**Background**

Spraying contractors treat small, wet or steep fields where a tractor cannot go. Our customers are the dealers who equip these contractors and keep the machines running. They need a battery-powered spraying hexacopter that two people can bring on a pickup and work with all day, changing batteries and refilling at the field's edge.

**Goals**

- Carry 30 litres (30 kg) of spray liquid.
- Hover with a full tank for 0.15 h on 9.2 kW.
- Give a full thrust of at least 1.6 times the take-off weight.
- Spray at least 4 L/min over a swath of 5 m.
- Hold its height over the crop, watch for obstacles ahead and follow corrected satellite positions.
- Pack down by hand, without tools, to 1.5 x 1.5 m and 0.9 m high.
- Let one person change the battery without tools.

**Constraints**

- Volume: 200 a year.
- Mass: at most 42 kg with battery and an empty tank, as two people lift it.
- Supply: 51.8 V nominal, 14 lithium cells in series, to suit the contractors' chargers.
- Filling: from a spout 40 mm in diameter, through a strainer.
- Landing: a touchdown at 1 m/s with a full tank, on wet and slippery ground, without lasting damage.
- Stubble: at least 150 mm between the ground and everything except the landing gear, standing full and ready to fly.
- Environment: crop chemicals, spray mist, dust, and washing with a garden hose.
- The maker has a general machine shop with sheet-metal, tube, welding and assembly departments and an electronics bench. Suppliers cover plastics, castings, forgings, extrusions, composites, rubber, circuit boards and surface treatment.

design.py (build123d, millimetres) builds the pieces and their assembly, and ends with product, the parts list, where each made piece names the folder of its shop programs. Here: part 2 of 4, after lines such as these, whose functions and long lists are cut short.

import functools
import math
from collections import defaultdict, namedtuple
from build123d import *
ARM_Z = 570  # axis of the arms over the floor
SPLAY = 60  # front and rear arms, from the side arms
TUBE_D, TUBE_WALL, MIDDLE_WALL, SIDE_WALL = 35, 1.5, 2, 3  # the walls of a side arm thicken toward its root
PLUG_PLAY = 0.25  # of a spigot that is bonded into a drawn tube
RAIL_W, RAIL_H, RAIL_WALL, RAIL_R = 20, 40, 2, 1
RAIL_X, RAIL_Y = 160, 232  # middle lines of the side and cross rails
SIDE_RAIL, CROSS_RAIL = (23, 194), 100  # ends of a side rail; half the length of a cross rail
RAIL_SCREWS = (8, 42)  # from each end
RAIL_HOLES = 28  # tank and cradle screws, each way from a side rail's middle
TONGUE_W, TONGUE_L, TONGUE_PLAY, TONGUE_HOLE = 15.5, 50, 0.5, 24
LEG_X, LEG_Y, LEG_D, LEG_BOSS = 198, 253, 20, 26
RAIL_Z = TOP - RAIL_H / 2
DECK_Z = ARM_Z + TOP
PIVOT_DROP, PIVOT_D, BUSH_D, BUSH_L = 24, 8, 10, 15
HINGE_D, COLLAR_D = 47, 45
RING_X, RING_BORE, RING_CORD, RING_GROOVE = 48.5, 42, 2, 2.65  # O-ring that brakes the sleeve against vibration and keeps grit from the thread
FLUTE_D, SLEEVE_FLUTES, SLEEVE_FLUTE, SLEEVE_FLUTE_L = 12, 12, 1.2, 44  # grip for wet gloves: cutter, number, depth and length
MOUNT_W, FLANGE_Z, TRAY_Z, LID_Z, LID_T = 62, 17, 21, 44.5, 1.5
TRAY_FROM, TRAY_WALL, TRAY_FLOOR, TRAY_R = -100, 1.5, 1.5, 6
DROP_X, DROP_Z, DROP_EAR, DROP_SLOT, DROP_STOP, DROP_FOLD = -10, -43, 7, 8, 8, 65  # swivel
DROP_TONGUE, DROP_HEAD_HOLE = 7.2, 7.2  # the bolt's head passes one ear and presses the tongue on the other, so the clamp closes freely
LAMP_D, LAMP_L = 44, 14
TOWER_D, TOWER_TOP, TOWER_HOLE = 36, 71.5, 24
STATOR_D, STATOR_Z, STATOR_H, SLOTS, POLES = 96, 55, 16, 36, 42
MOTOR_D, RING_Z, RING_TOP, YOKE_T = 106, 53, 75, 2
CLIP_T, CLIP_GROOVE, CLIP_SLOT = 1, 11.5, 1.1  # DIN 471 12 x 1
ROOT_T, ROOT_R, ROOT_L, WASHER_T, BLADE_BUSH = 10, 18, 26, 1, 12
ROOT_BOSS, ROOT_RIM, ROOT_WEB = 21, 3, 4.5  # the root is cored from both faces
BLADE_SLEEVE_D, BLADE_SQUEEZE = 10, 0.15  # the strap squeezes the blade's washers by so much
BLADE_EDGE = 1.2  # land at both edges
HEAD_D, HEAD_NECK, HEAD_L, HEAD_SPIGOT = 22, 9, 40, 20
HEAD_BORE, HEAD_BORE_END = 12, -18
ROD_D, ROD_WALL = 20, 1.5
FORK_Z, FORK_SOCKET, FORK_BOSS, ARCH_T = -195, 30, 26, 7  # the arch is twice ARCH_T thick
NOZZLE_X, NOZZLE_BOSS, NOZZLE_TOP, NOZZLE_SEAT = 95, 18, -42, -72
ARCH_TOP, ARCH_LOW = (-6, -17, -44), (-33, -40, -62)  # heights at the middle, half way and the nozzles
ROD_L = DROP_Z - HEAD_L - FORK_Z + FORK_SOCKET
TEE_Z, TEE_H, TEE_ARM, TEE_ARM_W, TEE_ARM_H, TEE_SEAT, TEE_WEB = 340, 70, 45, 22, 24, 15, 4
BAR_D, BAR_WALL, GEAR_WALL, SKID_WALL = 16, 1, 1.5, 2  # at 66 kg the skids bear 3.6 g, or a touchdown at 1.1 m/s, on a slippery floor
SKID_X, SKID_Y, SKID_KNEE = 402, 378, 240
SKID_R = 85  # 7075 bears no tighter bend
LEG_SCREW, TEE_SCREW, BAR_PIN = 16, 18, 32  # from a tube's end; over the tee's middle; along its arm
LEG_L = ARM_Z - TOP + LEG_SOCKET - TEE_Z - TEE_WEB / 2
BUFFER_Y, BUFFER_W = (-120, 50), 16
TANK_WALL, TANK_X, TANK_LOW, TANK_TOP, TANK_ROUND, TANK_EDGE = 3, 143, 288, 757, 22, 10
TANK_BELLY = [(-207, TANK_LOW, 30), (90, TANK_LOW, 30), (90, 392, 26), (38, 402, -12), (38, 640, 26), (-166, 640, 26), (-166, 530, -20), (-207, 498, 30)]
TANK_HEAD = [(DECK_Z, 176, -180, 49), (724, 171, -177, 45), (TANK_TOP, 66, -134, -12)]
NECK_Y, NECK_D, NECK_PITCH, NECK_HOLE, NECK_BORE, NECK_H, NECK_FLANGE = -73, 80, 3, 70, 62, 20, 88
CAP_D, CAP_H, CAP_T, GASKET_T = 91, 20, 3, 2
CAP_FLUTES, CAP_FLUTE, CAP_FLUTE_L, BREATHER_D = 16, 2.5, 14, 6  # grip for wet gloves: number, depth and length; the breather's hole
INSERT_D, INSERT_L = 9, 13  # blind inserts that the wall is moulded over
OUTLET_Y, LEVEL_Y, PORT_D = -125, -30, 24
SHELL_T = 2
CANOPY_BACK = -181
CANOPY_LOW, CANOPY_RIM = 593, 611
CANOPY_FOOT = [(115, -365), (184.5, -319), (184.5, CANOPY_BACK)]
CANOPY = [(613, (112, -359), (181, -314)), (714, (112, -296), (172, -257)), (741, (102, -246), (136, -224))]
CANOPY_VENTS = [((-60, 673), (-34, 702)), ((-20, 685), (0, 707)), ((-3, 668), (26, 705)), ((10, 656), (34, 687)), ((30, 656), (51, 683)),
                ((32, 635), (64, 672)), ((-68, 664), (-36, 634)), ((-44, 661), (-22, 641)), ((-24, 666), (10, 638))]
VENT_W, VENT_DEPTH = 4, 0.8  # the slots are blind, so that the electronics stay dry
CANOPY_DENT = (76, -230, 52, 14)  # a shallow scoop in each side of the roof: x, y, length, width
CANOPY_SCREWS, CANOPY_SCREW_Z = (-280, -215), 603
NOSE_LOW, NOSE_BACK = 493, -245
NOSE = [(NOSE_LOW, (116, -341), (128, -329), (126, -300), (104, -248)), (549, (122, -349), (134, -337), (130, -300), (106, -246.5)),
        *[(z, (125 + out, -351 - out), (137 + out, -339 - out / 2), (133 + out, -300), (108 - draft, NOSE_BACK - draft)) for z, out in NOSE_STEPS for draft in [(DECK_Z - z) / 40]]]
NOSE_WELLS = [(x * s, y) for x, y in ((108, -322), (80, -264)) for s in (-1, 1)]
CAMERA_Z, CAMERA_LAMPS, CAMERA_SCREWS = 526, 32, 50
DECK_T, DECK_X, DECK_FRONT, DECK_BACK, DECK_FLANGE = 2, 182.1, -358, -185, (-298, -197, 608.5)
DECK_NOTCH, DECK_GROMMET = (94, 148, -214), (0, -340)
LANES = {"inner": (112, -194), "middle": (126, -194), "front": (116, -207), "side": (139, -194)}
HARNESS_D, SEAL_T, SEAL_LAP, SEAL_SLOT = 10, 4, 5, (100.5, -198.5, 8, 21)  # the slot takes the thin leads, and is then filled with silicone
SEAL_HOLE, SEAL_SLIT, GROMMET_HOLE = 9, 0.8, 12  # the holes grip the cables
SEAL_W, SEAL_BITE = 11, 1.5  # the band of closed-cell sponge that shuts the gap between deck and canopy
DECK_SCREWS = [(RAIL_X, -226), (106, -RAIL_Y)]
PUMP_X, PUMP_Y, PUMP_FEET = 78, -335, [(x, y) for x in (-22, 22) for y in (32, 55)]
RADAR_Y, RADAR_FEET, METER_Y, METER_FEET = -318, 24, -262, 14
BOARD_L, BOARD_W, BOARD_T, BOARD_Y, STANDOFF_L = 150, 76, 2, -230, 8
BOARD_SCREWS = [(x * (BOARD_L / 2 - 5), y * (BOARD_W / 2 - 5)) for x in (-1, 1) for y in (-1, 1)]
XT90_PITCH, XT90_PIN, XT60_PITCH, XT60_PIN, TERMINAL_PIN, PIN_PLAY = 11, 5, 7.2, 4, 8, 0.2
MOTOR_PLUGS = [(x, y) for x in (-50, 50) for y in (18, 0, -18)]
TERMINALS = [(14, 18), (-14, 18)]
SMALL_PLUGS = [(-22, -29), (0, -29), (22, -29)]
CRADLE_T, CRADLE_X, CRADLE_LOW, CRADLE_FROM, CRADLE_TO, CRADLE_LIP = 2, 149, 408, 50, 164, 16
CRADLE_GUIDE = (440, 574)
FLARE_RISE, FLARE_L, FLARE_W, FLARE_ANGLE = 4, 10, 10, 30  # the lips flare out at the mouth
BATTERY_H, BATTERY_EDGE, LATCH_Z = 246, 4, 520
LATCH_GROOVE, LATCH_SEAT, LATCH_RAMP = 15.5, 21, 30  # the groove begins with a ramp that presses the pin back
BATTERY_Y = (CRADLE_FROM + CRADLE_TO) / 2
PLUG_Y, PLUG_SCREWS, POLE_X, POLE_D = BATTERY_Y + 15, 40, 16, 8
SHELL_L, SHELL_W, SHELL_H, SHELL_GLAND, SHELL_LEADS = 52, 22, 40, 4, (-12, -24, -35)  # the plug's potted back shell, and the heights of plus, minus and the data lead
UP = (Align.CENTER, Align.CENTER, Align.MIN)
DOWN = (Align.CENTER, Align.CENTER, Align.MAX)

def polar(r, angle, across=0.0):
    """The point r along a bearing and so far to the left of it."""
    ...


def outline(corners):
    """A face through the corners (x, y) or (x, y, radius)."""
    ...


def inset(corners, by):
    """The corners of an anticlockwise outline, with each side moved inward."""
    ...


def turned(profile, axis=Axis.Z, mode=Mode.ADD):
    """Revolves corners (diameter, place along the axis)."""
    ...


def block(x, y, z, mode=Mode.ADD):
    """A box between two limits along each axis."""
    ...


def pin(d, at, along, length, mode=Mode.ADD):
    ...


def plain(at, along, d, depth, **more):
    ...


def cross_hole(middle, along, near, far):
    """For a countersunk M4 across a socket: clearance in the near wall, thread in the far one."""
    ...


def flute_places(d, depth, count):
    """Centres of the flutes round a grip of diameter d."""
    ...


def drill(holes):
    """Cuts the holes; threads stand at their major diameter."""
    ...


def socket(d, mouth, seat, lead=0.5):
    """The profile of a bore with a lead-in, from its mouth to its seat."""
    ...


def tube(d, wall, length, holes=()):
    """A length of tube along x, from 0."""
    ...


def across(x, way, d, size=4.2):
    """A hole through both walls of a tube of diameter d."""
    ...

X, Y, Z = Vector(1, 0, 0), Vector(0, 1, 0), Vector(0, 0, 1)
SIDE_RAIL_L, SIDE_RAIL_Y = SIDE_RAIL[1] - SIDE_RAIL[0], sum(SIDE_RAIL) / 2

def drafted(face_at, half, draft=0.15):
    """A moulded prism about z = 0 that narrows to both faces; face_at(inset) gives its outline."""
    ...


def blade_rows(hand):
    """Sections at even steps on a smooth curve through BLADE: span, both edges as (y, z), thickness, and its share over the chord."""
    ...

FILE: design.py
def blade_section(span, lead, trail, thick, over):
    """An aerofoil; it is cambered where more than half of its thickness lies over the chord."""
    shape = [(0, 0), (0.06, 0.5), (0.16, 0.86), (0.32, 1), (0.55, 0.82), (0.78, 0.45), (1, 0)]
    sides = [[Vector(span, lead[0] + (trail[0] - lead[0]) * u, lead[1] + (trail[1] - lead[1]) * u + side * (BLADE_EDGE / 2 + share * (thick - BLADE_EDGE) * v))
              for u, v in shape] for side, share in ((1, over), (-1, 1 - over))]
    curves = [Edge.make_spline(points, parameters=[u for u, _ in shape]) for points in sides]
    return Face(Wire([curves[0], Edge.make_line(sides[0][-1], sides[1][-1]), curves[1], Edge.make_line(sides[1][0], sides[0][0])]))


def blade_root(by):
    with BuildSketch(mode=Mode.PRIVATE) as root:
        Rectangle(ROOT_L - by, 2 * (ROOT_R - by), align=(Align.MIN, Align.CENTER))
        fillet(root.vertices().group_by(Axis.X)[-1], 2)
        Circle(ROOT_R - by)
    return root.sketch.face()


def blade(hand):
    """Origin at the pivot, span along x."""
    with BuildPart() as part:
        loft([blade_section(*row) for row in blade_rows(hand)])
        drafted(blade_root, ROOT_T / 2, 0.1)
        for s in (-1, 1):
            with BuildSketch(Plane.XY.offset(s * ROOT_WEB / 2)):
                add(blade_root(ROOT_RIM))
                Circle(ROOT_BOSS / 2, mode=Mode.SUBTRACT)
            extrude(amount=s * ROOT_T, mode=Mode.SUBTRACT)
        pin(BLADE_BUSH, (0, 0, -ROOT_T), Z, 2 * ROOT_T, Mode.SUBTRACT)
    return part.part


def make_blade_ccw():
    return blade(1)


def make_blade_cw():
    return blade(-1)


# ================================================================ spray drop
HEAD_PLUG = ROD_D - 2 * ROD_WALL - PLUG_PLAY
HEAD = [(0, DROP_STOP), (HEAD_D, DROP_STOP), (HEAD_D, -HEAD_L), (HEAD_PLUG, -HEAD_L), (HEAD_PLUG, 0.5 - HEAD_L - HEAD_SPIGOT), (HEAD_PLUG - 1, -HEAD_L - HEAD_SPIGOT), (0, -HEAD_L - HEAD_SPIGOT)]


def head_stop():
    """What is cut from the tongue, to leave the flat that it stops on when folded."""
    reach, normal = DROP_STOP - 0.03, 90 + DROP_FOLD
    corner = (-reach * math.tan(math.radians(DROP_FOLD / 2)), reach)
    return outline([(20, reach), (20, 24), (-30, 24), polar(reach + 18, normal, 14), polar(reach, normal, 14), (*corner, reach - 0.5)])


def make_drop_head():
    """Origin on the swivel."""
    with BuildPart() as part:
        turned(HEAD)
        pin(HEAD_BORE, (0, 0, HEAD_BORE_END), -Z, HEAD_L + HEAD_SPIGOT, Mode.SUBTRACT)
        for s in (-1, 1):
            block((-HEAD_D, HEAD_D), (s * DROP_TONGUE / 2, s * HEAD_D), (-HEAD_NECK, HEAD_D), Mode.SUBTRACT)
        extrude(Plane.XZ * head_stop(), HEAD_D, both=True, mode=Mode.SUBTRACT)
        pin(4.1, (0, -HEAD_D, 0), Y, 2 * HEAD_D, Mode.SUBTRACT)
    return part.part


ROD_HOLES = [across(ROD_L - FORK_SOCKET / 2, Y, ROD_D, 4)]


def make_drop_rod():
    return tube(ROD_D, ROD_WALL, ROD_L, ROD_HOLES)


def arch(by, first, last):
    """One limb of the fork from x = first to last, with its edges moved in by so much; z up is y here."""
    def edge(heights, shift):
        middle, half, end = heights
        level = lambda x: middle + (4 * half - 3 * middle - end) * x / NOZZLE_X + (2 * middle - 4 * half + 2 * end) * (x / NOZZLE_X) ** 2
        return [(x, level(x) + shift) for x in (first, (first + last) / 2, last)]
    top, low = edge(ARCH_TOP, -by), edge(ARCH_LOW, by)
    with BuildSketch(mode=Mode.PRIVATE) as limb:
        with BuildLine():
            ThreePointArc(*low)
            Line(low[-1], top[-1])
            ThreePointArc(*top[::-1])
            Line(top[0], low[0])
        make_face()
    return limb.sketch.face()


STEM_CORE = 10  # moulded, then drilled and tapped M12 x 1.5 for the nozzle
FORK_HOLES = [plain((0, -FORK_BOSS / 2, -FORK_SOCKET / 2), Y, 4, FORK_BOSS + 1),
              *[plain((s * NOZZLE_X, 0, NOZZLE_SEAT), Z, 10.5, 42, tap=12, pitch=1.5, tap_depth=28) for s in (-1, 1)]]


def make_nozzle_fork(drilled=True):
    """Origin at the mouth of the rod's socket."""
    with BuildPart() as part:
        loft([Plane.XZ.offset(y) * arch(0.2 * abs(y) / ARCH_T, 4, NOZZLE_X - 2) for y in (-ARCH_T, 0, ARCH_T)], ruled=True)
        for s in (-1, 1):  # leaves two flanges and a web
            loft([Plane.XZ.offset(s * y) * arch(wall, 3, NOZZLE_X - 1) for y, wall in ((1.5, 3.4), (ARCH_T + 0.5, 3.2))], ruled=True, mode=Mode.SUBTRACT)
        pin(NOZZLE_BOSS, (NOZZLE_X, 0, NOZZLE_TOP), -Z, NOZZLE_TOP - NOZZLE_SEAT)
        pin(STEM_CORE, (NOZZLE_X, 0, NOZZLE_SEAT), Z, NOZZLE_TOP - NOZZLE_SEAT - 2, Mode.SUBTRACT)
        mirror(about=Plane.YZ)
        turned([(0, 0), (FORK_BOSS, 0), (FORK_BOSS, -FORK_SOCKET - 3.2), (0, -FORK_SOCKET - 4.2)])
        pin(ROD_D + 0.2, (0, 0, 0), -Z, FORK_SOCKET, Mode.SUBTRACT)
        drill(FORK_HOLES if drilled else [])
    return part.part


# ================================================================ landing gear
TEE_INWARD = Vector(-1, -1, 0).normalized()
TEE_HOLES = [*[h for s in (-1, 1) for h in cross_hole((0, 0, s * TEE_SCREW), TEE_INWARD, LEG_BOSS / 2, 17.5)],
             *[plain((x, y, TEE_ARM_H / 2), -Z, 4, TEE_ARM_H + 1) for x, y in ((-BAR_PIN, 0), (0, -BAR_PIN))]]
TEE_SOCKETS = [plain(way * -TEE_ARM, way, BAR_D + 0.1, TEE_ARM - TEE_SEAT) for way in (X, Y)]


def tee_boss():
    """Round, with a corner toward the arms for the screws' threads."""
    with BuildSketch(mode=Mode.PRIVATE) as boss:
        Rectangle(LEG_BOSS / 2, LEG_BOSS / 2, align=Align.MAX)
        fillet(boss.vertices().sort_by_distance((-LEG_BOSS, -LEG_BOSS, 0))[0], 3)
        Circle(LEG_BOSS / 2)
    return boss.sketch.face()


def tee_outline():
    r, w = LEG_BOSS / 2, TEE_ARM_W / 2
    return outline([(r, r, r), (-r, r), (-TEE_ARM, w, 1), (-TEE_ARM, -w, 1), (-w - 14, -w, 7), (-w, -w - 14, 7), (-w, -TEE_ARM, 1), (w, -TEE_ARM, 1), (r, -r)])


def make_leg_tee():
    with BuildPart() as part:
        extrude(tee_outline(), TEE_ARM_H / 2, both=True)
        extrude(tee_boss(), TEE_H / 2, both=True)
        turned(socket(LEG_D + 0.1, TEE_H / 2, TEE_WEB / 2), mode=Mode.SUBTRACT)
        turned(socket(BAR_D + 0.1, -TEE_H / 2, -TEE_WEB / 2), mode=Mode.SUBTRACT)
        drill(TEE_SOCKETS + TEE_HOLES)
    return part.part


# The lower hole lies on the tee's diagonal; the upper one is drilled both ways, so that one leg suits all four corners.
LEG_HOLES = [across(TEE_SCREW - TEE_WEB / 2, (Y + Z).normalized(), LEG_D), across(LEG_L - LEG_SCREW, Y, LEG_D), across(LEG_L - LEG_SCREW, Z, LEG_D)]


def make_leg():
    return tube(LEG_D, GEAR_WALL, LEG_L, LEG_HOLES)


SIDE_BAR_L, CROSS_BAR_L = 2 * (LEG_Y - TEE_SEAT), 2 * (LEG_X - TEE_SEAT)


def bar_holes(length):
    return [across(x, Z, BAR_D, 4) for x in (BAR_PIN - TEE_SEAT, length - BAR_PIN + TEE_SEAT)]


def make_side_bar():
    return tube(BAR_D, BAR_WALL, SIDE_BAR_L, bar_holes(SIDE_BAR_L))


def make_cross_bar():
    return tube(BAR_D, BAR_WALL, CROSS_BAR_L, bar_holes(CROSS_BAR_L))


SKID_HALF = [(LEG_X, LEG_Y, TEE_Z - TEE_WEB / 2), (LEG_X, LEG_Y, SKID_KNEE), (SKID_X, SKID_Y, BAR_D / 2)]
SKID_PATH = [Vector(x, -y, z) for x, y, z in SKID_HALF] + [Vector(p) for p in SKID_HALF[::-1]]
SKID_HOLES = [plain(Vector(LEG_X, s * LEG_Y, TEE_Z - TEE_SCREW) - way * BAR_D / 2, way, 4.2, BAR_D + 1) for s in (-1, 1) for way in [Vector(-1, -s, 0).normalized()]]


def make_skid():
    with BuildPart() as part:
        with BuildLine() as path:
            for a, b in zip(bends(SKID_PATH, SKID_R), bends(SKID_PATH, SKID_R)[1:]):
                Line(a[0], b[0]) if (a[1] - b[1]).length < 1e-6 else TangentArc(a[0], b[0], tangent=a[1])
        with BuildSketch(Plane(SKID_PATH[0], z_dir=-Z)):
            Circle(BAR_D / 2)
            Circle(BAR_D / 2 - SKID_WALL, mode=Mode.SUBTRACT)
        sweep(path=path.line)
        drill(SKID_HOLES)
    return part.part


def bends(points, radius):
    """The ends of a line through the points, and the ends of each of its rounded corners, as (point, heading)."""
    ways = [(b - a).normalized() for a, b in zip(points, points[1:])]
    ends = [(points[0], ways[0])]
    for point, a, b in zip(points[1:], ways, ways[1:]):
        back = radius * math.tan(math.radians(a.get_angle(b)) / 2)
        ends += [(point - a * back, a), (point + b * back, b)]
    return ends + [(points[-1], ways[-1])]


BUFFER_REACH = LEG_X - TANK_X


def make_tank_buffer():
    """A soft strut on a side bar that steadies the tank. Its axis is z, the tank lies toward -x."""
    def shape(by):
        with BuildSketch(mode=Mode.PRIVATE) as flat:
            Circle(BAR_D / 2 + 4 - by)
            block_l = BUFFER_REACH - by
            Rectangle(block_l, 5 - 2 * by, align=(Align.MAX, Align.CENTER))
            with Locations((-block_l, 0)):
                Rectangle(4 - 2 * by, 22 - 2 * by, align=(Align.MIN, Align.CENTER))
        return flat.sketch.face()
    with BuildPart() as part:
        drafted(shape, BUFFER_W / 2)
        pin(BAR_D - 0.4, (0, 0, -BUFFER_W), Z, 2 * BUFFER_W, Mode.SUBTRACT)
    return part.part


# ================================================================ tank
TANK_SCREWS = [(s * RAIL_X, k * RAIL_HOLES - SIDE_RAIL_Y) for s in (-1, 1) for k in (-1, 1)]
TANK_HOLES = [plain((0, y, TANK_LOW), Z, PORT_D, TANK_WALL + 3) for y in (OUTLET_Y, LEVEL_Y)]


def faceted(facets, radius, wall):
    """The convex solid behind the planes, with its edges rounded; with a wall, the room inside it."""
    with BuildPart() as body:
        block((-400, 400), (-500, 300), (400, 900))
        for facet in facets:
            split(bisect_by=facet.offset(-radius), keep=Keep.BOTTOM)
        offset(amount=radius - wall, kind=Kind.ARC)
    return body.part


def facet(a, b, c):
    """The plane through three points that run anticlockwise, seen from outside."""
    return Plane(a, z_dir=(Vector(b) - Vector(a)).cross(Vector(c) - Vector(a)))


@functools.cache
def tank_body(wall=0.0):
    """The tank's outside; with a wall, the room in it."""
    rings = [[(-x, front, z), (x, front, z), (x, back, z), (-x, back, z)] for z, x, front, back in TANK_HEAD]
    facets = [facet(low[k - 1], low[k], high[k]) for low, high in zip(rings, rings[1:]) for k in range(4)]
    side = [(*p, abs(r - wall)) for p, (_, _, r) in zip(inset([c[:2] for c in TANK_BELLY], wall), TANK_BELLY)]
    with BuildPart() as body:
        extrude(Plane.YZ * outline(side), TANK_X - wall, both=True)
        fillet(body.edges().group_by(Axis.X)[0] + body.edges().group_by(Axis.X)[-1], TANK_ROUND - wall)
        add(faceted([*facets, facet(*rings[0][::-1][:3]), facet(*rings[-1][:3])], TANK_EDGE, wall))
        if wall:  # the wall keeps its thickness round the corner under the head
            waist = ring_of([(TANK_X, TANK_BELLY[5][0]), (TANK_X, TANK_BELLY[4][0])], TANK_ROUND)
            loft([Plane.XY.offset(DECK_Z + rise) * outline(inset(waist, wall + 1.2 - rise)) for rise in (0.7, wall + 0.5)], ruled=True)
    return body.part


def make_tank():
    with BuildPart() as part:
        add(tank_body())
        add(tank_body(TANK_WALL), mode=Mode.SUBTRACT)
        for x, y in TANK_SCREWS:  # the melt covers the inserts, so that no fastener passes through the wet wall
            with Locations((x, y, DECK_Z + 1)):
                add(revolved([(0, 0), (INSERT_D + 2 * TANK_WALL, 0), (INSERT_D + 2 * TANK_WALL, INSERT_L + TANK_WALL - 1, TANK_WALL), (0, INSERT_L + TANK_WALL - 1)]))
            pin(INSERT_D, (x, y, DECK_Z), Z, INSERT_L, Mode.SUBTRACT)
        pin(NECK_HOLE, (0, NECK_Y, TANK_TOP), -Z, 3 * TANK_WALL, Mode.SUBTRACT)
        drill(TANK_HOLES)
    return part.part


NECK_OUTSIDE = [(NECK_D - 4, NECK_H), (NECK_D, NECK_H - 2), (NECK_D, 8), (NECK_D - 4.4, 8), (NECK_D - 4.4, 3), (NECK_FLANGE, 3), (NECK_FLANGE, 0)]
NECK_INSIDE = [(NECK_BORE, -TANK_WALL), (NECK_BORE, NECK_H - 2), (NECK_BORE + 5, NECK_H - 2), (NECK_BORE + 5, NECK_H)]


def make_filler_neck():
    """Spin-welded into the tank; thread M80 x 3."""
    with BuildPart() as part:
        turned([*NECK_OUTSIDE, (NECK_HOLE - 0.4, 0), (NECK_HOLE - 0.4, -TANK_WALL), *NECK_INSIDE])
    return part.part


CAP_Z = TANK_TOP + NECK_H + GASKET_T - 0.3 + CAP_T - CAP_H  # the gasket is squeezed by 0.3
CAP_RELIEF = CAP_H - CAP_T - 6
CAP_GRIP = [(x, y, CAP_H) for x, y in flute_places(CAP_D, CAP_FLUTE, CAP_FLUTES)]


def make_filler_cap():
    with BuildPart() as part:
        turned([(NECK_D, 0), (CAP_D - 2, 0), (CAP_D, 1), (CAP_D, CAP_H - 2), (CAP_D - 4, CAP_H), (BREATHER_D, CAP_H), (BREATHER_D, CAP_H - CAP_T),
                (NECK_D + 0.6, CAP_H - CAP_T), (NECK_D + 0.6, CAP_RELIEF), (NECK_D, CAP_RELIEF)])
        drill([plain(at, -Z, FLUTE_D, CAP_FLUTE_L) for at in CAP_GRIP])
    return part.part


# ================================================================ canopy, nose and deck
def ring_of(half, radius):
    """An anticlockwise outline from the corners of its +x half, front first."""
    return [(x, y, radius) for x, y in half] + [(-x, y, radius) for x, y in half[::-1]]


@functools.cache
def canopy_body(wall=0.0):
    """The canopy's outside; with a wall, the room under it."""
    rings = [[(x, y, z) for x, y in mirrored([front, side, (side[0], CANOPY_BACK - 1 - (z - CANOPY_LOW) * 0.03)])] for z, front, side in CANOPY]
    facets = [facet(low[k - 1], low[k], high[k - 1]) for low, high in zip(rings, rings[1:]) for k in range(6) if (low, k) != (rings[1], 3)]
    with BuildPart() as body:
        add(faceted([*facets, facet(*rings[-1][:3]), Plane((0, 0, CANOPY_LOW), z_dir=-Z)], 7, wall))
        split(bisect_by=Plane.XY.offset(CANOPY_RIM - SHELL_T - 0.5), keep=Keep.TOP)
        loft([Plane.XY.offset(z) * outline(inset(ring_of(CANOPY_FOOT, 9), wall + draft)) for z, draft in ((CANOPY_LOW, 0), (CANOPY_RIM - wall, 0.3))], ruled=True)
    return body.part


def canopy_vents():
    """The slots, drawn along y into the front face."""
    (low, (x, front), _), (high, (_, back), _) = CANOPY[:2]
    with BuildPart() as vents:
        with BuildSketch(Plane.XZ.offset(280)):
            for a, b in CANOPY_VENTS:
                SlotCenterPoint(((a[0] + b[0]) / 2, (a[1] + b[1]) / 2), b, VENT_W)
        extrude(amount=90)
        split(bisect_by=facet((-x, front, low), (x, front, low), (x, back, high)).offset(-VENT_DEPTH))
    return vents.part


CANOPY_HOLES = [plain((s * CANOPY_FOOT[1][0], y, CANOPY_SCREW_Z), X * -s, 3.4, SHELL_T + 3) for s in (-1, 1) for y in CANOPY_SCREWS]


def make_canopy(drilled=True):
    with BuildPart() as part:
        add(canopy_body())
        add(canopy_body(SHELL_T), mode=Mode.SUBTRACT)
        add(canopy_vents(), mode=Mode.SUBTRACT)
        with BuildSketch(Plane.XY.offset(CANOPY[-1][0])):
            with Locations(*[(s * CANOPY_DENT[0], CANOPY_DENT[1]) for s in (-1, 1)]):
                RectangleRounded(*CANOPY_DENT[2:], 4)
        extrude(amount=-VENT_DEPTH, mode=Mode.SUBTRACT)
        drill(CANOPY_HOLES if drilled else [])
    return part.part


@functools.cache
def nose_body(wall=0.0):
    """The nose box's outside; with a wall, the room in it."""
    with BuildPart() as body:
        loft([Plane.XY.offset(z) * outline(inset(ring_of(half, 8), wall)) for z, *half in NOSE], ruled=True)
        split(bisect_by=Plane.XY.offset(NOSE_LOW + wall))
        fillet(body.edges().group_by(Axis.Z)[0], 5 - wall)
    return body.part


NOSE_LEAN = Vector(0, NOSE[1][1][1] - NOSE[0][1][1], NOSE[1][0] - NOSE_LOW).normalized()
NOSE_FACE = Plane(Vector(0, NOSE[0][1][1], NOSE_LOW) + NOSE_LEAN * ((CAMERA_Z - NOSE_LOW) / NOSE_LEAN.Z), x_dir=X, z_dir=X.cross(NOSE_LEAN))  # at the camera, facing out
NOSE_FEET = [*[(s * PUMP_X + x, PUMP_Y + y) for s in (-1, 1) for x, y in PUMP_FEET], *[(s * RADAR_FEET, RADAR_Y) for s in (-1, 1)], *[(s * METER_FEET, METER_Y) for s in (-1, 1)]]
NOSE_HOLES = [plain(NOSE_FACE.from_local_coords((x, 0, 0)), -NOSE_FACE.z_dir, d, SHELL_T + 2)
              for x, d in ((0, 16), (-CAMERA_LAMPS, 14), (CAMERA_LAMPS, 14), (-CAMERA_SCREWS, 3.4), (CAMERA_SCREWS, 3.4))]
WELL_BOSS = 13  # length of the screw boss on top of each well


def nose_wells(wall=0.0):
    """Four hollow posts that reach up to the deck; with a wall, their hollows, which open downward."""
    with BuildPart() as wells:
        with Locations(*[(x, y, 0) for x, y in NOSE_WELLS]):
            with Locations((0, 0, NOSE_LOW + (0 if wall else 1))):
                Cone(9 - wall, 6.5 - wall, DECK_Z - WELL_BOSS - NOSE_LOW - (wall or 1), align=UP)
            if not wall:
                with Locations((0, 0, DECK_Z)):
                    Cone(4, 3.7, WELL_BOSS + 1, align=DOWN)
    return wells.part


def make_nose_box(drilled=True):
    with BuildPart() as part:
        add(nose_body())
        add(nose_body(SHELL_T), mode=Mode.SUBTRACT)
        add(nose_wells())
        add(nose_wells(SHELL_T), mode=Mode.SUBTRACT)
        drill([plain((x, y, DECK_Z), -Z, 2.8, WELL_BOSS) for x, y in NOSE_WELLS])
        drill([plain((x, y, NOSE_LOW), Z, 4.5, SHELL_T) for x, y in NOSE_FEET])
        drill(NOSE_HOLES if drilled else [])
    return part.part


def bent(corners, t, radius):
    """The section of a sheet whose one face runs through the corners, the other t to the left of it."""
    turn = lambda a, b, c: (b[0] - a[0]) * (c[1] - b[1]) - (b[1] - a[1]) * (c[0] - b[0])
    left = lambda a, b: Vector(a[1] - b[1], b[0] - a[0]).normalized() * t
    near, far = [corners[0]], [tuple(Vector(corners[0]) + left(*corners[:2]))[:2]]
    for a, b, c in zip(corners, corners[1:], corners[2:]):
        mitre = (left(a, b) + left(b, c)) / (1 + left(a, b).dot(left(b, c)) / t**2)
        near.append((*b, radius + t * (turn(a, b, c) > 0)))
        far.append((*tuple(Vector(b) + mitre)[:2], radius + t * (turn(a, b, c) < 0)))
    return outline([*near, corners[-1], tuple(Vector(corners[-1]) + left(*corners[-2:]))[:2], *far[::-1]])


BEND_R = 2
DECK_EDGE = DECK_X - DECK_T - BEND_R  # where the flanges' bends begin
DECK_HOLES = [*[(s * x, y, 4.5) for s in (-1, 1) for x, y in DECK_SCREWS], *[(x, y, 3.8) for x, y in NOSE_WELLS],
              *[(x, y + BOARD_Y, 3.4) for x, y in BOARD_SCREWS], (*DECK_GROMMET, GROMMET_HOLE)]
DECK_NUT_HOLES = [plain((s * DECK_X, y, CANOPY_SCREW_Z - DECK_Z), X * -s, 4.2, DECK_T + 2) for s in (-1, 1) for y in CANOPY_SCREWS]


def deck_half(tip):
    """The +x half of the deck's outline, front first, with its flange reaching to x = tip."""
    (first, last, _), (inner, outer, front), edge = DECK_FLANGE, DECK_NOTCH, DECK_EDGE - 3
    return [(112, DECK_FRONT, 5), (edge, -317, 5), (edge, first), (tip, first), (tip, last), (edge, last), (edge, DECK_BACK, 3),
            (outer, DECK_BACK, 2), (outer, front, 6), (inner, front, 6), (inner, DECK_BACK, 2)]


def mirrored(half):
    return half + [(-c[0], *c[1:]) for c in half[::-1]]


def make_deck():
    """Its underside is z = 0."""
    first, last, top = DECK_FLANGE
    with BuildPart() as part:
        with BuildSketch():
            add(outline(mirrored(deck_half(DECK_EDGE))))
            for x, y, d in DECK_HOLES:
                with Locations((x, y)):
                    Circle(d / 2, mode=Mode.SUBTRACT)
        extrude(amount=DECK_T)
        for s in (-1, 1):
            corners = [(s * (DECK_EDGE - 1), 0), (s * DECK_X, 0), (s * DECK_X, top - DECK_Z)][::s]
            extrude(Plane.XZ.offset(-first) * bent(corners, DECK_T, BEND_R), last - first, Y)
        drill(DECK_NUT_HOLES)
    return part.part


def seal_band(first, last):
    """A band along the inside of the canopy's foot, between two values of y; the deck's flanges close the rest."""
    with BuildSketch(mode=Mode.PRIVATE) as band:
        add(outline(inset(ring_of(CANOPY_FOOT, 9), SHELL_T - SEAL_BITE)))
        add(outline(inset(ring_of(CANOPY_FOOT, 9), SHELL_T - SEAL_BITE + SEAL_W)), mode=Mode.SUBTRACT)
        with Locations((0, (first + last) / 2)):
            Rectangle(3 * DECK_X, last - first, mode=Mode.INTERSECT)
    return band.sketch.face()


def make_canopy_seal():
    with BuildPart() as part:
        extrude(seal_band(CANOPY_FOOT[0][1], DECK_FLANGE[0]), SEAL_T, Z)
    return part.part


def make_cable_seal():
    """A sponge strip along the back of the deck, with a pad over each notch that grips the cables; they are pushed in through its slits."""
    inner, outer, front = DECK_NOTCH
    with BuildPart() as part:
        with BuildSketch():
            add(seal_band(DECK_FLANGE[1], CANOPY_BACK))
            for s in (-1, 1):
                pad = [(inner - SEAL_LAP, front - SEAL_LAP, 3), (outer + SEAL_LAP, front - SEAL_LAP, 3), (outer + SEAL_LAP, DECK_BACK), (inner - SEAL_LAP, DECK_BACK)]
                add(outline([(s * x, *rest) for x, *rest in pad]))
                with Locations(*[(s * x, y) for x, y in LANES.values()]):
                    Circle(SEAL_HOLE / 2, mode=Mode.SUBTRACT)
                with Locations(*[(s * x, y) for x, y in (SEAL_SLOT[:2], LANES["inner"], LANES["middle"], LANES["side"])]):
                    Rectangle(SEAL_SLIT, DECK_BACK - front, align=(Align.CENTER, Align.MIN), mode=Mode.SUBTRACT)
                with Locations((s * (LANES["front"][0] + SEAL_SLOT[0]) / 2, LANES["front"][1] + 2)):
                    Rectangle(LANES["front"][0] - SEAL_SLOT[0], SEAL_SLIT, mode=Mode.SUBTRACT)
                with Locations((s * SEAL_SLOT[0], SEAL_SLOT[1])):
                    RectangleRounded(*SEAL_SLOT[2:], 3, mode=Mode.SUBTRACT)
        extrude(amount=SEAL_T)
    return part.part


CRADLE_BOLTS = [(s * RAIL_X, SIDE_RAIL_Y + k * RAIL_HOLES) for s in (-1, 1) for k in (-1, 1)]
CRADLE_TIP = RAIL_X + RAIL_W / 2
CRADLE_FLOOR_Y = (CRADLE_FROM + 7, CRADLE_TO - 7)  # narrower than the sides, to clear the lips' bends
CRADLE_WINDOW, CRADLE_WINDOWS = 60, [(432, 500), (538, 574)]  # width of the windows in each side; their bottoms and tops
CRADLE_FLOOR = [(0, PLUG_Y, SHELL_L + 2 * SHELL_GLAND + 1, SHELL_W + 1, 3), (-92, BATTERY_Y, 64, 64, 8), (92, BATTERY_Y, 64, 64, 8)]  # windows: x, y, length, width, radius


def make_battery_cradle():
    """A U that hangs on the rails, with four flared lips that guide the battery."""
    first, last = CRADLE_FLOOR_Y
    low, top = CRADLE_GUIDE
    with BuildPart() as part:
        section = bent([(-CRADLE_TIP, DECK_Z), (-CRADLE_X, DECK_Z), (-CRADLE_X, CRADLE_LOW), (CRADLE_X, CRADLE_LOW), (CRADLE_X, DECK_Z), (CRADLE_TIP, DECK_Z)], CRADLE_T, BEND_R)
        extrude(Plane.XZ.offset(-first) * section, last - first, Y)
        for s in (-1, 1):
            lips = [(s * (CRADLE_X - CRADLE_LIP), CRADLE_FROM), (s * CRADLE_X, CRADLE_FROM), (s * CRADLE_X, CRADLE_TO), (s * (CRADLE_X - CRADLE_LIP), CRADLE_TO)][::s]
            extrude(Plane.XY.offset(low) * bent(lips, CRADLE_T, BEND_R), top - low, Z)
            for y, out in ((CRADLE_FROM, -1), (CRADLE_TO, 1)):
                rise, reach = polar(FLARE_L, FLARE_ANGLE)
                flare = [(y, top), (y, top + FLARE_RISE), (y + out * reach, top + FLARE_RISE + rise)][::out]
                extrude(Plane.YZ.offset(s * (CRADLE_X - CRADLE_LIP)) * bent(flare, CRADLE_T, BEND_R), FLARE_W, X * s)
        with BuildSketch(Plane.YZ):
            for sill, lintel in CRADLE_WINDOWS:
                with Locations((BATTERY_Y, (sill + lintel) / 2)):
                    RectangleRounded(CRADLE_WINDOW, lintel - sill, 8)
        extrude(amount=CRADLE_X, both=True, mode=Mode.SUBTRACT)
        with BuildSketch(Plane.XY.offset(CRADLE_LOW)):
            for x, y, *size in CRADLE_FLOOR:
                with Locations((x, y)):
                    RectangleRounded(*size)
        extrude(amount=CRADLE_T, mode=Mode.SUBTRACT)
        drill([*[plain((x, y, DECK_Z), Z, 5.5, CRADLE_T) for x, y in CRADLE_BOLTS], plain((-CRADLE_X, BATTERY_Y, LATCH_Z), X, 10.2, CRADLE_T),
               *[plain((s * PLUG_SCREWS, PLUG_Y, CRADLE_LOW), Z, 4.5, CRADLE_T) for s in (-1, 1)]])
    return part.part


BOARD_PINS = [*[(x + s * XT90_PITCH / 2, y, XT90_PIN + PIN_PLAY) for x, y in MOTOR_PLUGS for s in (-1, 1)], *[(x, y, TERMINAL_PIN + PIN_PLAY) for x, y in TERMINALS],
              *[(x + s * XT60_PITCH / 2, y, XT60_PIN + PIN_PLAY) for x, y in SMALL_PLUGS for s in (-1, 1)]]


def make_distribution_board():
    with BuildPart() as part:
        with BuildSketch():
            RectangleRounded(BOARD_L, BOARD_W, 4)
            for x, y, d in [*BOARD_PINS, *[(x, y, 3.2) for x, y in BOARD_SCREWS]]:
                with Locations((x, y)):
                    Circle(d / 2, mode=Mode.SUBTRACT)
        extrude(amount=BOARD_T)
    return part.part


# ================================================================ standard parts
def key_socket(across_flats, top, depth):
    with BuildSketch(Plane.XY.offset(top), mode=Mode.PRIVATE) as hexagon:
        RegularPolygon(across_flats / 2, 6, major_radius=False)
    extrude(hexagon.sketch, -depth, mode=Mode.SUBTRACT)

def shank(m, length):
    return [(0, -length), (0.77 * m, -length), (m, 0.12 * m - length)]


def button_screw(m, length):
    """ISO 7380."""
    d, h, key = {3: (5.7, 1.65, 2), 4: (7.6, 2.2, 2.5), 5: (9.5, 2.75, 3), 6: (10.5, 3.3, 4)}[m]
    with BuildPart() as part:
        turned([*shank(m, length), (m, 0), (d, 0), (d, 0.2 * h), (0.8 * d, 0.7 * h), (0.5 * d, h), (0, h)])
        key_socket(key, h, 0.6 * h)
    return part.part


def cap_screw(m, length):
    """ISO 4762."""
    d, key = {4: (7, 3), 5: (8.5, 4), 6: (10, 5)}[m]
    with BuildPart() as part:
        turned([*shank(m, length), (m, 0), (d, 0), (d, 0.9 * m), (0.9 * d, m), (0, m)])
        key_socket(key, m, 0.55 * m)
    return part.part


def sunk_screw(length):
    """ISO 10642 M4."""
    with BuildPart() as part:
        turned([*shank(4, length), (4, -2.48), (8.96, 0), (0, 0)])
        key_socket(2.5, 0, 1.6)
    return part.part


def shoulder_screw(length):
    """ISO 7379, shoulder 8 f9, thread M6."""
    with BuildPart() as part:
        turned([*shank(6, length + 11), (6, -length), (PIVOT_D - 0.04, -length), (PIVOT_D - 0.04, 0), (13, 0), (13, 5), (12, 5.5), (0, 5.5)])
        key_socket(4, 5.5, 3.3)
    return part.part


def make_pivot_nut():
    """DIN 6926 M6."""
    with BuildPart() as part:
        add(nut(6, 10, 5.7, 8))
        turned([(6, 0), (14.2, 0), (14.2, 1.1), (9, 2.2), (6, 2.2)])
    return part.part


def make_lock_ring():
    with BuildPart() as part:
        Torus((RING_BORE + RING_CORD) / 2, RING_CORD / 2)
    return part.part


def make_breather():
    """A duckbill valve: it lets air into the tank, and no liquid out."""
    return revolved([(2, 1), (10, 1), (10, 0), (BREATHER_D, 0), (BREATHER_D, -CAP_T), (7.2, -CAP_T), (3, -12), (0, -12), (0, -11), (2, -9)])


def make_nose_screw():
    with BuildPart() as part:
        turned([(0, -13), (0.7, -13), (3.5, -10.2), (3.5, 0), (6.6, 0), (6.6, 1.7), (4.5, 2.9), (0, 2.9)])
        block((-1.8, 1.8), (-0.4, 0.4), (1.4, 3), Mode.SUBTRACT)
        block((-0.4, 0.4), (-1.8, 1.8), (1.4, 3), Mode.SUBTRACT)
    return part.part


def nut(m, across_flats, hexagon, height):
    with BuildPart() as part:
        with BuildSketch():
            RegularPolygon(across_flats / 2, 6, major_radius=False)
        extrude(amount=hexagon)
        Cylinder(0.46 * across_flats, height, align=UP)
        Cylinder(m / 2, height, align=UP, mode=Mode.SUBTRACT)
    return part.part


def ring(bore, outside, height):
    with BuildPart() as part:
        Cylinder(outside / 2, height, align=UP)
        if bore:
            Cylinder(bore / 2, height, align=UP, mode=Mode.SUBTRACT)
    return part.part


def revolved(profile):
    with BuildPart() as part:
        turned(profile)
    return part.part


HEXAGON_STANDOFF_M = 3  # thread, major diameter
HEXAGON_STANDOFF_L = 8  # length
HEXAGON_STANDOFF_AF = 5.5  # width across flats
HEXAGON_STANDOFF_DEPTH = 4.0  # thread depth from each end; half of L where it runs right through


def make_hexagon_standoff_standoff():
    up = (Align.CENTER, Align.CENTER, Align.MIN)
    with BuildPart() as standoff:
        Cylinder(0.59 * HEXAGON_STANDOFF_AF, HEXAGON_STANDOFF_L, align=up)
        chamfer(standoff.edges().filter_by(GeomType.CIRCLE), 0.08 * HEXAGON_STANDOFF_AF)  # turned ends, which cut the hexagon's corners
        with BuildSketch():
            RegularPolygon(HEXAGON_STANDOFF_AF / 2, 6, major_radius=False, rotation=30)
        extrude(amount=HEXAGON_STANDOFF_L, mode=Mode.INTERSECT)
        with Locations((0, 0, 0), (0, 0, HEXAGON_STANDOFF_L - HEXAGON_STANDOFF_DEPTH)):
            Cylinder(HEXAGON_STANDOFF_M / 2, HEXAGON_STANDOFF_DEPTH, align=up, mode=Mode.SUBTRACT)  # threads, at their major diameter
    return standoff.part


def make_clinch_nut():
    return revolved([(3, -0.9), (4.2, -0.9), (4.2, 0), (6.3, 0), (6.3, 1.5), (3, 1.5)])


def make_blade_bush():
    """Its knurl is left out"""
    return ring(BLADE_SLEEVE_D + 0.1, BLADE_BUSH, ROOT_T)


def make_tank_insert():
    """Its knurl is left out"""
    return revolved([(5, 0), (INSERT_D, 0), (INSERT_D, INSERT_L), (0, INSERT_L), (0, INSERT_L - 1.5), (5, INSERT_L - 1.5)])


def grommet(bore, hole, panel):
    return revolved([(bore, 2), (hole + 4, 2), (hole + 4, 0), (hole, 0), (hole, -panel), (hole + 4, -panel), (hole + 4, -panel - 2), (bore, -panel - 2)])


def make_circlip():
    with BuildPart() as part:
        with BuildSketch():
            with Locations((0, 0.4)):
                Circle(CLIP_GROOVE / 2 + 1.4)
            Rectangle(10, 8, align=(Align.CENTER, Align.MAX))
            Circle(CLIP_GROOVE / 2 + 3.3, mode=Mode.INTERSECT)
            Circle(CLIP_GROOVE / 2, mode=Mode.SUBTRACT)
            Rectangle(3.3, 12, align=(Align.CENTER, Align.MAX), mode=Mode.SUBTRACT)
        extrude(amount=CLIP_T)
    return part.part


def make_latch_body():
    """Index plunger M10 x 1, pin 5."""
    with BuildPart() as part:
        Cylinder(5, 17, align=DOWN)
        with BuildSketch():
            RegularPolygon(6.5, 6, major_radius=False)
        extrude(amount=6)
        Cylinder(2.53, 60, mode=Mode.SUBTRACT)
    return part.part


def make_latch_pin():
    return revolved([(0, -22), (5, -22, 1.2), (5, 6.3), (13, 6.3), (14, 12), (21, 18), (21, 21), (12, 26.3), (0, 26.3)])


def make_stator():
    """Laminations with their windings, on an aluminium hub."""
    with BuildPart() as part:
        with BuildSketch(Plane.XY.offset(STATOR_Z)):
            Circle(STATOR_D / 2)
            with PolarLocations(STATOR_D / 2, SLOTS):
                Rectangle(4, 2.2, mode=Mode.SUBTRACT)
            Circle(TOWER_D / 2, mode=Mode.SUBTRACT)
        extrude(amount=STATOR_H)
        turned([(62, STATOR_Z - 2.2, 1.5), (91, STATOR_Z - 2.2, 1.5), (91, STATOR_Z + STATOR_H + 2.2, 1.5), (62, STATOR_Z + STATOR_H + 2.2, 1.5)])
    return part.part


def make_magnet_ring():
    with BuildPart() as part:
        turned([(MOTOR_D - 2 * YOKE_T, RING_Z), (MOTOR_D, RING_Z), (MOTOR_D, RING_TOP), (MOTOR_D - 2 * YOKE_T, RING_TOP)])
        with BuildSketch(Plane.XY.offset(STATOR_Z)):
            with PolarLocations(STATOR_D / 2 + 0.5, POLES):
                Rectangle(3, 6.2, align=(Align.MIN, Align.CENTER))
        extrude(amount=STATOR_H)
    return part.part


ESC_Z, ESC_TOP, PHASE_SOCKET = TRAY_Z + TRAY_FLOOR, 30, (10, 32.5)  # underside and top of the controller; x and z of its sockets


def make_speed_controller():
    """A potted block, whose metal base lies on the tray's floor and shuts the slot. Harness and lamp lead leave it there; three bullet sockets take the phases."""
    with BuildPart() as part:
        block((-93, 46), (-18, 18), (ESC_Z, ESC_TOP))
        block((-93, -62), (-17, 17), (ESC_TOP, ESC_TOP + 10))  # capacitors
        for y in (-7, 0, 7):
            pin(6, (PHASE_SOCKET[0], y, PHASE_SOCKET[1]), X, 16)
    return part.part


def make_arm_lamp():
    with BuildPart() as part:
        turned([(0, -5), (TUBE_D - 1, -5), (TUBE_D, -4.5), (TUBE_D, 0), (LAMP_D, 0), (LAMP_D, LAMP_L - 6, 4), (LAMP_D - 14, LAMP_L, 8), (0, LAMP_L)], Axis.X)
    return part.part


NOZZLE_L, NOZZLE_STEM = 63, 24


def make_nozzle_body():
    """Stem M12 x 1.5 with a 4 mm push-in inlet; the anti-drip valve points to +x."""
    with BuildPart() as part:
        turned([(0, NOZZLE_STEM), (12, NOZZLE_STEM), (12, 0), (21, 0), (21, -8), (16, -10), (16, -22), (20, -24), (20, -52), (17, -54), (17, -NOZZLE_L), (0, -NOZZLE_L)])
        pin(19, (0, 0, -42), X, 16)
        pin(29, (14, 0, -42), X, 14)
        pin(13, (28, 0, -42), X, 10)
        pin(9, (0, 0, -14), X, 15)
        pin(4, (0, 0, NOZZLE_STEM), -Z, NOZZLE_STEM + NOZZLE_L, Mode.SUBTRACT)
    return part.part


def make_nozzle_cap():
    with BuildPart() as part:
        turned([(17, 6), (24, 6), (25, -8), (15, -16), (11, -24), (1.5, -24), (4, 0), (17, 0)])
        for s in (-1, 1):  # wings
            block((s * 11, s * 15), (-1.5, 1.5), (-8, 4))
    return part.part


def clipped(d, width):
    """A bought part's band round a tube of diameter d along z; the lock that draws it tight is left out"""
    Cylinder(d / 2 + 1.5, width)
    Cylinder(d / 2, width, mode=Mode.SUBTRACT)


SPLIT_Y, SPLIT_Z = 18, FORK_Z + 6


def make_hose_tee():
    """Push-in 4-8-4 tee with a band for the rod."""
    with BuildPart() as part:
        pin(14, (0, SPLIT_Y, 0), Z, 22)
        pin(10, (-15, SPLIT_Y, 0), X, 30)
        block((-3, 3), (ROD_D / 2, SPLIT_Y), (-4, 4))
        clipped(ROD_D, 8)
    return part.part


LEAD_PLUG_Y, LEAD_PLUG_L = 20, 34


def make_lead_plug():
    """An XT60 pair with signal pins, and a band for the leg."""
    with BuildPart() as part:
        block((-8, 8), (LEG_D / 2 + 1, LEAD_PLUG_Y + 6), (-LEAD_PLUG_L / 2, LEAD_PLUG_L / 2))
        chamfer(part.edges().filter_by(Axis.Z).group_by(Axis.Y)[-1], 3)
        clipped(LEG_D, 5)
    return part.part


def saddle(r):
    """A foot on top of a tube of radius r along x."""
    block((-6, 6), (-9, 9), (r - 3, r + 4))
    pin(2 * r, (-20, 0, 0), X, 40, Mode.SUBTRACT)


def make_rtk_antenna():
    with BuildPart() as part:
        saddle(HINGE_D / 2)
        turned([(0, 26), (17, 26), (17, 38), (21, 42), (21, 78, 3), (0, 78)])
    return part.part


def make_link_antenna():
    with BuildPart() as part:
        saddle(COLLAR_D / 2)
        turned([(0, 25), (10, 25), (10, 60), (5, 175), (0, 175)])
    return part.part


WHIP_KNEE, WHIP_L, WHIP_LEAN, WHIP_TUCK = -70, 190, 28, 35


def make_whip_base():
    """Its M4 stud is one of the stow clip's screws."""
    with BuildPart() as part:
        turned([(0, 12), (4, 12), (4, 0), (9, 0), (9, WHIP_KNEE), (0, WHIP_KNEE)])
        pin(9, (0, -5, WHIP_KNEE), Y, 10)
        block((-6, 6), (-2.05, 2.05), (WHIP_KNEE - 6, WHIP_KNEE + 5.5), Mode.SUBTRACT)
        pin(3, (0, -5, WHIP_KNEE), Y, 10)
    return part.part


def make_whip_rod():
    """Origin on its friction knuckle."""
    with BuildPart() as part:
        turned([(0, -8), (9, -8), (4.4, -WHIP_L), (0, -WHIP_L)])
        block((-4, 4), (-2, 2), (-9, 0))
        pin(9, (0, -2, 0), Y, 4)
        pin(3.05, (0, -2, 0), Y, 4, Mode.SUBTRACT)
    return part.part


def case(length, width, height, r=4):
    """A module's case, standing on z = 0."""
    extrude(outline([(x * length / 2, y * width / 2, r) for x, y in ((-1, -1), (1, -1), (1, 1), (-1, 1))]), abs(height), Z * math.copysign(1, height))


def module(length, width, height):
    """A cased module with a socket recess in each end."""
    with BuildPart() as part:
        case(length, width, height)
        chamfer(part.edges().group_by(Axis.Z)[-1], 1.5)
        for s in (-1, 1):
            block((s * (length / 2 - 1), s * length), (-width / 4, width / 4), (4, height - 4), Mode.SUBTRACT)
    return part.part


def feet(points, depth=9):
    drill([plain((x, y, 0), -Z, 4, depth) for x, y in points])


def make_camera():
    """Its face is z = 0, and lies against the inside of the nose."""
    with BuildPart() as part:
        case(112, 34, -30)
        for x, d in ((0, 15.6), (-CAMERA_LAMPS, 13.6), (CAMERA_LAMPS, 13.6)):
            pin(d, (x, 0, 0), Z, SHELL_T + (0 if x else 2))
        drill([plain((s * CAMERA_SCREWS, 0, 0), -Z, 3, 7) for s in (-1, 1)])
    return part.part


def make_front_radar():
    with BuildPart() as part:
        case(72, 28, -56)
        chamfer(part.edges().group_by(Axis.Z)[0], 2)
        feet([(s * RADAR_FEET, 0) for s in (-1, 1)])
    return part.part


def make_height_radar():
    """With a band for the cross bar, which runs along z; it looks toward -y."""
    with BuildPart() as part:
        block((-20, 20), (-26, -BAR_D / 2 - 1), (-21, 21))
        chamfer(part.edges().group_by(Axis.Y)[0], 3)
        clipped(BAR_D, 30)
    return part.part


PUMP_AXIS, PUMP_OUTLETS = -29, (88, 111)


def make_pump():
    """Its foot is z = 0 and its shaft runs along y. The head has ports on both sides: one inlet and two outlets are used, the fourth is plugged."""
    with BuildPart() as part:
        block((-28, 28), (24, 63), (-11, 0))
        pin(46, (0, 0, PUMP_AXIS), Y, 76)
        block((-27, 27), (75, 123), (-52, -6))
        for s in (-1, 1):
            for y in PUMP_OUTLETS:
                pin(15, (0, y, PUMP_AXIS), X * s, 38)
        pin(26.6, (0, 10, PUMP_AXIS), Y, 50, Mode.SUBTRACT)
        pin(8.06, (0, 0, PUMP_AXIS), Y, 102, Mode.SUBTRACT)
        feet(PUMP_FEET)
    return part.part


def make_pump_rotor():
    with BuildPart() as part:
        pin(26, (0, 10.1, PUMP_AXIS), Y, 49.8)
        pin(8, (0, 0, PUMP_AXIS), Y, 101.9)
    return part.part


METER_INLET = (0, 34, -52)


def make_flow_meter():
    with BuildPart() as part:
        block((-20, 20), (-8, 46), (-42, 0))
        fillet(part.edges().filter_by(Axis.Z), 3)
        pin(15, (-27, PUMP_Y + PUMP_OUTLETS[1] - METER_Y, PUMP_AXIS), X, 54)
        pin(17, METER_INLET, Z, 12)
        feet([(s * METER_FEET, 0) for s in (-1, 1)])
    return part.part


OUTLET_BARB = (0, -30, -16)


def make_tank_outlet():
    with BuildPart() as part:
        turned([(0, -25), (20, -25), (20, -5), (36, -5), (36, 0), (PORT_D - 0.2, 0), (PORT_D - 0.2, 4), (21, 5), (19, 34), (0, 34)])
        pin(15, OUTLET_BARB, Y, 30)
        pin(9, OUTLET_BARB, Y, 30, Mode.SUBTRACT)
        pin(14, (0, 0, -21), Z, 53, Mode.SUBTRACT)
        for z in (8, 16, 24):  # strainer
            block((-12, 12), (-3, 3), (z, z + 4), Mode.SUBTRACT)
    return part.part


def make_level_switch():
    return revolved([(0, -12), (14, -12), (14, -5), (36, -5), (36, 0), (PORT_D - 0.2, 0), (PORT_D - 0.2, 4), (8, 4), (8, 14), (22, 14), (22, 38), (8, 38), (8, 52), (0, 52)])


def make_filler_screen():
    with BuildPart() as part:
        turned([(0, -70), (46, -70), (NECK_BORE - 1, 0), (NECK_BORE + 4.4, 0), (NECK_BORE + 4.4, 1.8), (NECK_BORE - 3, 1.8), (44, -69), (0, -69)])
        with BuildSketch(Plane.XY.offset(-70)):  # the windows of its mesh
            with PolarLocations(12, 4):
                Circle(7)
        extrude(amount=1, mode=Mode.SUBTRACT)
    return part.part


def make_battery():
    """Origin in the middle of its underside."""
    x, y = CRADLE_X - CRADLE_T - 0.5, (CRADLE_TO - CRADLE_FROM) / 2 - CRADLE_T - 0.5
    latch = LATCH_Z - CRADLE_LOW - CRADLE_T
    with BuildPart() as part:
        extrude(Plane.XZ * outline([(-x, 0, 4), (x, 0, 4), (x, BATTERY_H - 60), (x - 14, BATTERY_H - 50), (x - 14, BATTERY_H, 8),
                                    (14 - x, BATTERY_H, 8), (14 - x, BATTERY_H - 50), (-x, BATTERY_H - 60)]), y, both=True)
        extrude(outline([(-x, -y, 5), (x, -y, 5), (x, y, 5), (-x, y, 5)]), BATTERY_H, Z, mode=Mode.INTERSECT)
        extrude(Plane.XZ * bent([(60, BATTERY_H), (60, BATTERY_H + 36), (-60, BATTERY_H + 36), (-60, BATTERY_H)], 10, 6), 11, both=True)  # handle
        for s in (-1, 1):  # lead-in
            extrude(Plane.YZ * outline([(s * y, 0), (s * y, 2 * BATTERY_EDGE), (s * (y - BATTERY_EDGE), 0)]), x, both=True, mode=Mode.SUBTRACT)
        groove = [(-x, 0), (LATCH_SEAT - x, 0), (LATCH_GROOVE - x, LATCH_RAMP), (LATCH_GROOVE - x, latch + 14), (-x, latch + 14)]
        extrude(Plane.XZ * outline(groove), 11, both=True, mode=Mode.SUBTRACT)
        pin(6.5, (-x, 0, latch), X, LATCH_SEAT, Mode.SUBTRACT)
        block((-49, 49), (PLUG_Y - BATTERY_Y - 16, PLUG_Y - BATTERY_Y + 16), (0, 14.5), Mode.SUBTRACT)
        block((-6.5, 6.5), (PLUG_Y - BATTERY_Y - 5.5, PLUG_Y - BATTERY_Y + 5.5), (0, 24.5), Mode.SUBTRACT)
        for s in (-1, 1):
            pin(POLE_D, (s * POLE_X, PLUG_Y - BATTERY_Y, 0), Z, 36, Mode.SUBTRACT)
    return part.part


POLE_LUG = (12, 28)


def make_battery_plug():
    """The lugs are potted in its back shell, which the leads leave through moulded glands; the block between the poles holds four data pins."""
    side, height = POLE_LUG
    with BuildPart() as part:
        case(96, 30, 14)
        block((-6, 6), (-5, 5), (14, 24))
        case(SHELL_L, SHELL_W, -SHELL_H)
        for z, d in zip(SHELL_LEADS, (13, 13, 6)):
            pin(d, (SHELL_L / 2, 0, z), X, SHELL_GLAND)
        for s in (-1, 1):
            block((s * POLE_X - side / 2, s * POLE_X + side / 2), (-side / 2, side / 2), (-height, 0), Mode.SUBTRACT)
        drill([*[plain((s * PLUG_SCREWS, 0, 0), Z, 4, 10) for s in (-1, 1)], *[plain((s * POLE_X, 0, 0), Z, POLE_D, 14) for s in (-1, 1)]])
    return part.part


def make_battery_pole():
    side, height = POLE_LUG
    with BuildPart() as part:
        turned([(0, 0), (POLE_D, 0), (POLE_D, 33), (POLE_D - 2, 34), (0, 34)])
        block((-side / 2, side / 2), (-side / 2, side / 2), (-height, 0))
    return part.part


PLUG_H = 34


def power_plug(pitch, d, length, width):
    """A keyed socket on the board, with its plug in it."""
    with BuildPart() as part:
        block((-length / 2, length / 2), (-width / 2, width / 2), (0, PLUG_H))
        chamfer(part.edges().filter_by(Axis.Z).group_by(Axis.X)[0], width / 4)
        for s in (-1, 1):
            pin(d, (s * pitch / 2, 0, 0), -Z, BOARD_T + 1.5)
    return part.part


def make_main_terminal():
    return revolved([(0, -BOARD_T - 1.5), (TERMINAL_PIN, -BOARD_T - 1.5), (TERMINAL_PIN, 0), (16, 0), (16, 22), (13, PLUG_H), (0, PLUG_H)])


# ================================================================ where each copy goes, and in what order
PLACES, BODIES, JOINS, JOINTS, STOPS, DRIVES, CABLES, ORDER, TOOLS = defaultdict(list), defaultdict(list, frame=[]), [], [], [], [], [], [], []
LIMBS, FOLLOWERS, BLOCKS = [], [], {}  # BLOCKS: the block at the root of each arm, by its bearing
HERE, FRAME = Location(), Pos(0, 0, ARM_Z)


def point(frame, *at):
    return (frame * Pos(*at)).position


def heading(frame, way):
    return point(frame, way) - frame.position


def numbers(vector):
    return [round(v, 4) for v in vector]


def aim(at, out):
    """The place of a screw whose head bears at that point and faces out."""
    return Location(Plane(at, z_dir=out))


def lay(at, along, up=Z):
    """The place of a tube that starts at that point."""
    return Location(Plane(at, x_dir=along, z_dir=up))


def put(name, place, body="frame"):
    PLACES[name].append(place)
    BODIES[body].append(f"{name}-{len(PLACES[name])}")
    return BODIES[body][-1]


def come(steps, copies, frame, way, travel):
    steps.append({"put": copies, "from": numbers(heading(frame, way)), "travel": travel} if travel else {"put": copies})


def fit(steps, name, frame, places, way=Z, travel=0, body="frame"):
    """Places copies in a frame, and adds the step that brings them in from that way."""
    copies = [put(name, frame * place, body) for place in (places if isinstance(places, list) else [places])]
    come(steps, copies, frame, way, travel)
    return copies if isinstance(places, list) else copies[0]


def screws(steps, name, frame, points, out, travel, body="frame"):
    return fit(steps, name, frame, [aim(p, out) for p in points], out, travel, body)


def group(steps, name, own, frame, way, travel):
    steps.append({"group": name, "steps": own})
    come(steps, ["@" + name], frame, way, travel)


def joint(name, kind, on, frame, at, axis, **more):
    JOINTS.append({"name": name, "type": kind, "on": on, "moves": name, "at": numbers(point(frame, at)), "axis": numbers(heading(frame, axis)), **more})


def cable(d, finish, route):
    """A cable through corners (body, point), bent at three diameters."""
    ends = bends([Vector(p) for _, p in route], 3.1 * d)
    bodies = [route[0][0], *(body for body, _ in route[1:-1] for _ in range(2)), route[-1][0]]
    through = [[body, numbers(p), numbers(way)] for body, (p, way) in zip(bodies, ends)]
    CABLES.append({"d": d, "finish": finish, "through": [b for a, b in zip([None, *through], through) if not a or math.dist(a[1], b[1]) > 1]})


def on(body, frame, *points):
    return [(body, point(frame, p)) for p in points]


def fixed(*points, side=1):
    return [("frame", Vector(side * x, y, z)) for x, y, z in points]


def build_frame():
    """Each tongue is wetted with structural epoxy before it goes into its rail."""
    rail_low = RAIL_Z - RAIL_H / 2
    for turn in (0, 180):
        steps, frame = ORDER if not turn else [], FRAME * Rot(0, 0, turn)
        BLOCKS[turn] = fit(steps, "Side block", frame, Pos(RAIL_X, 0, 0))
        for s, block_name, place in ((1, "Corner block A", Pos(RAIL_X, RAIL_Y, 0)), (-1, "Corner block B", Pos(RAIL_X, -RAIL_Y, 0) * Rot(0, 0, 180))):
            side_rail = fit(steps, "Side rail", frame, lay((RAIL_X, s * SIDE_RAIL_Y, RAIL_Z), Y), Y * s, TONGUE_L + 10)
            corner = BLOCKS[(turn + s * SPLAY) % 360] = fit(steps, block_name, frame, place, Y * s, TONGUE_L + 10)
            JOINS.extend([side_rail, copy, "glue"] for copy in (BLOCKS[turn], corner))
            screws(steps, "Rail screw", frame, [(RAIL_X, s * y, rail_low) for k in RAIL_SCREWS for y in (SIDE_RAIL[0] + k, SIDE_RAIL[1] - k)], -Z, 20)
        if turn:
            group(ORDER, "right side of the frame", steps, FRAME, -X, TONGUE_L + 10)
        else:
            cross_rails = fit(steps, "Cross rail", FRAME, [Pos(0, s * RAIL_Y, RAIL_Z) for s in (-1, 1)], -X, TONGUE_L + 10)
    JOINS.extend([cross_rail, BLOCKS[first + k * SPLAY], "glue"] for cross_rail, first in zip(cross_rails, (180, 0)) for k in (1, 2))
    screws(ORDER, "Rail screw", FRAME, [(a * (CROSS_RAIL - k), b * RAIL_Y, rail_low) for a in (-1, 1) for b in (-1, 1) for k in RAIL_SCREWS], -Z, 20)


CORNERS = [(1, 1, 0), (-1, 1, 90), (-1, -1, 180), (1, -1, 270)]
LEAD_PLUGS = {1: (505, 435), -1: (505,)}  # heights on the front legs
RADAR_X = -32
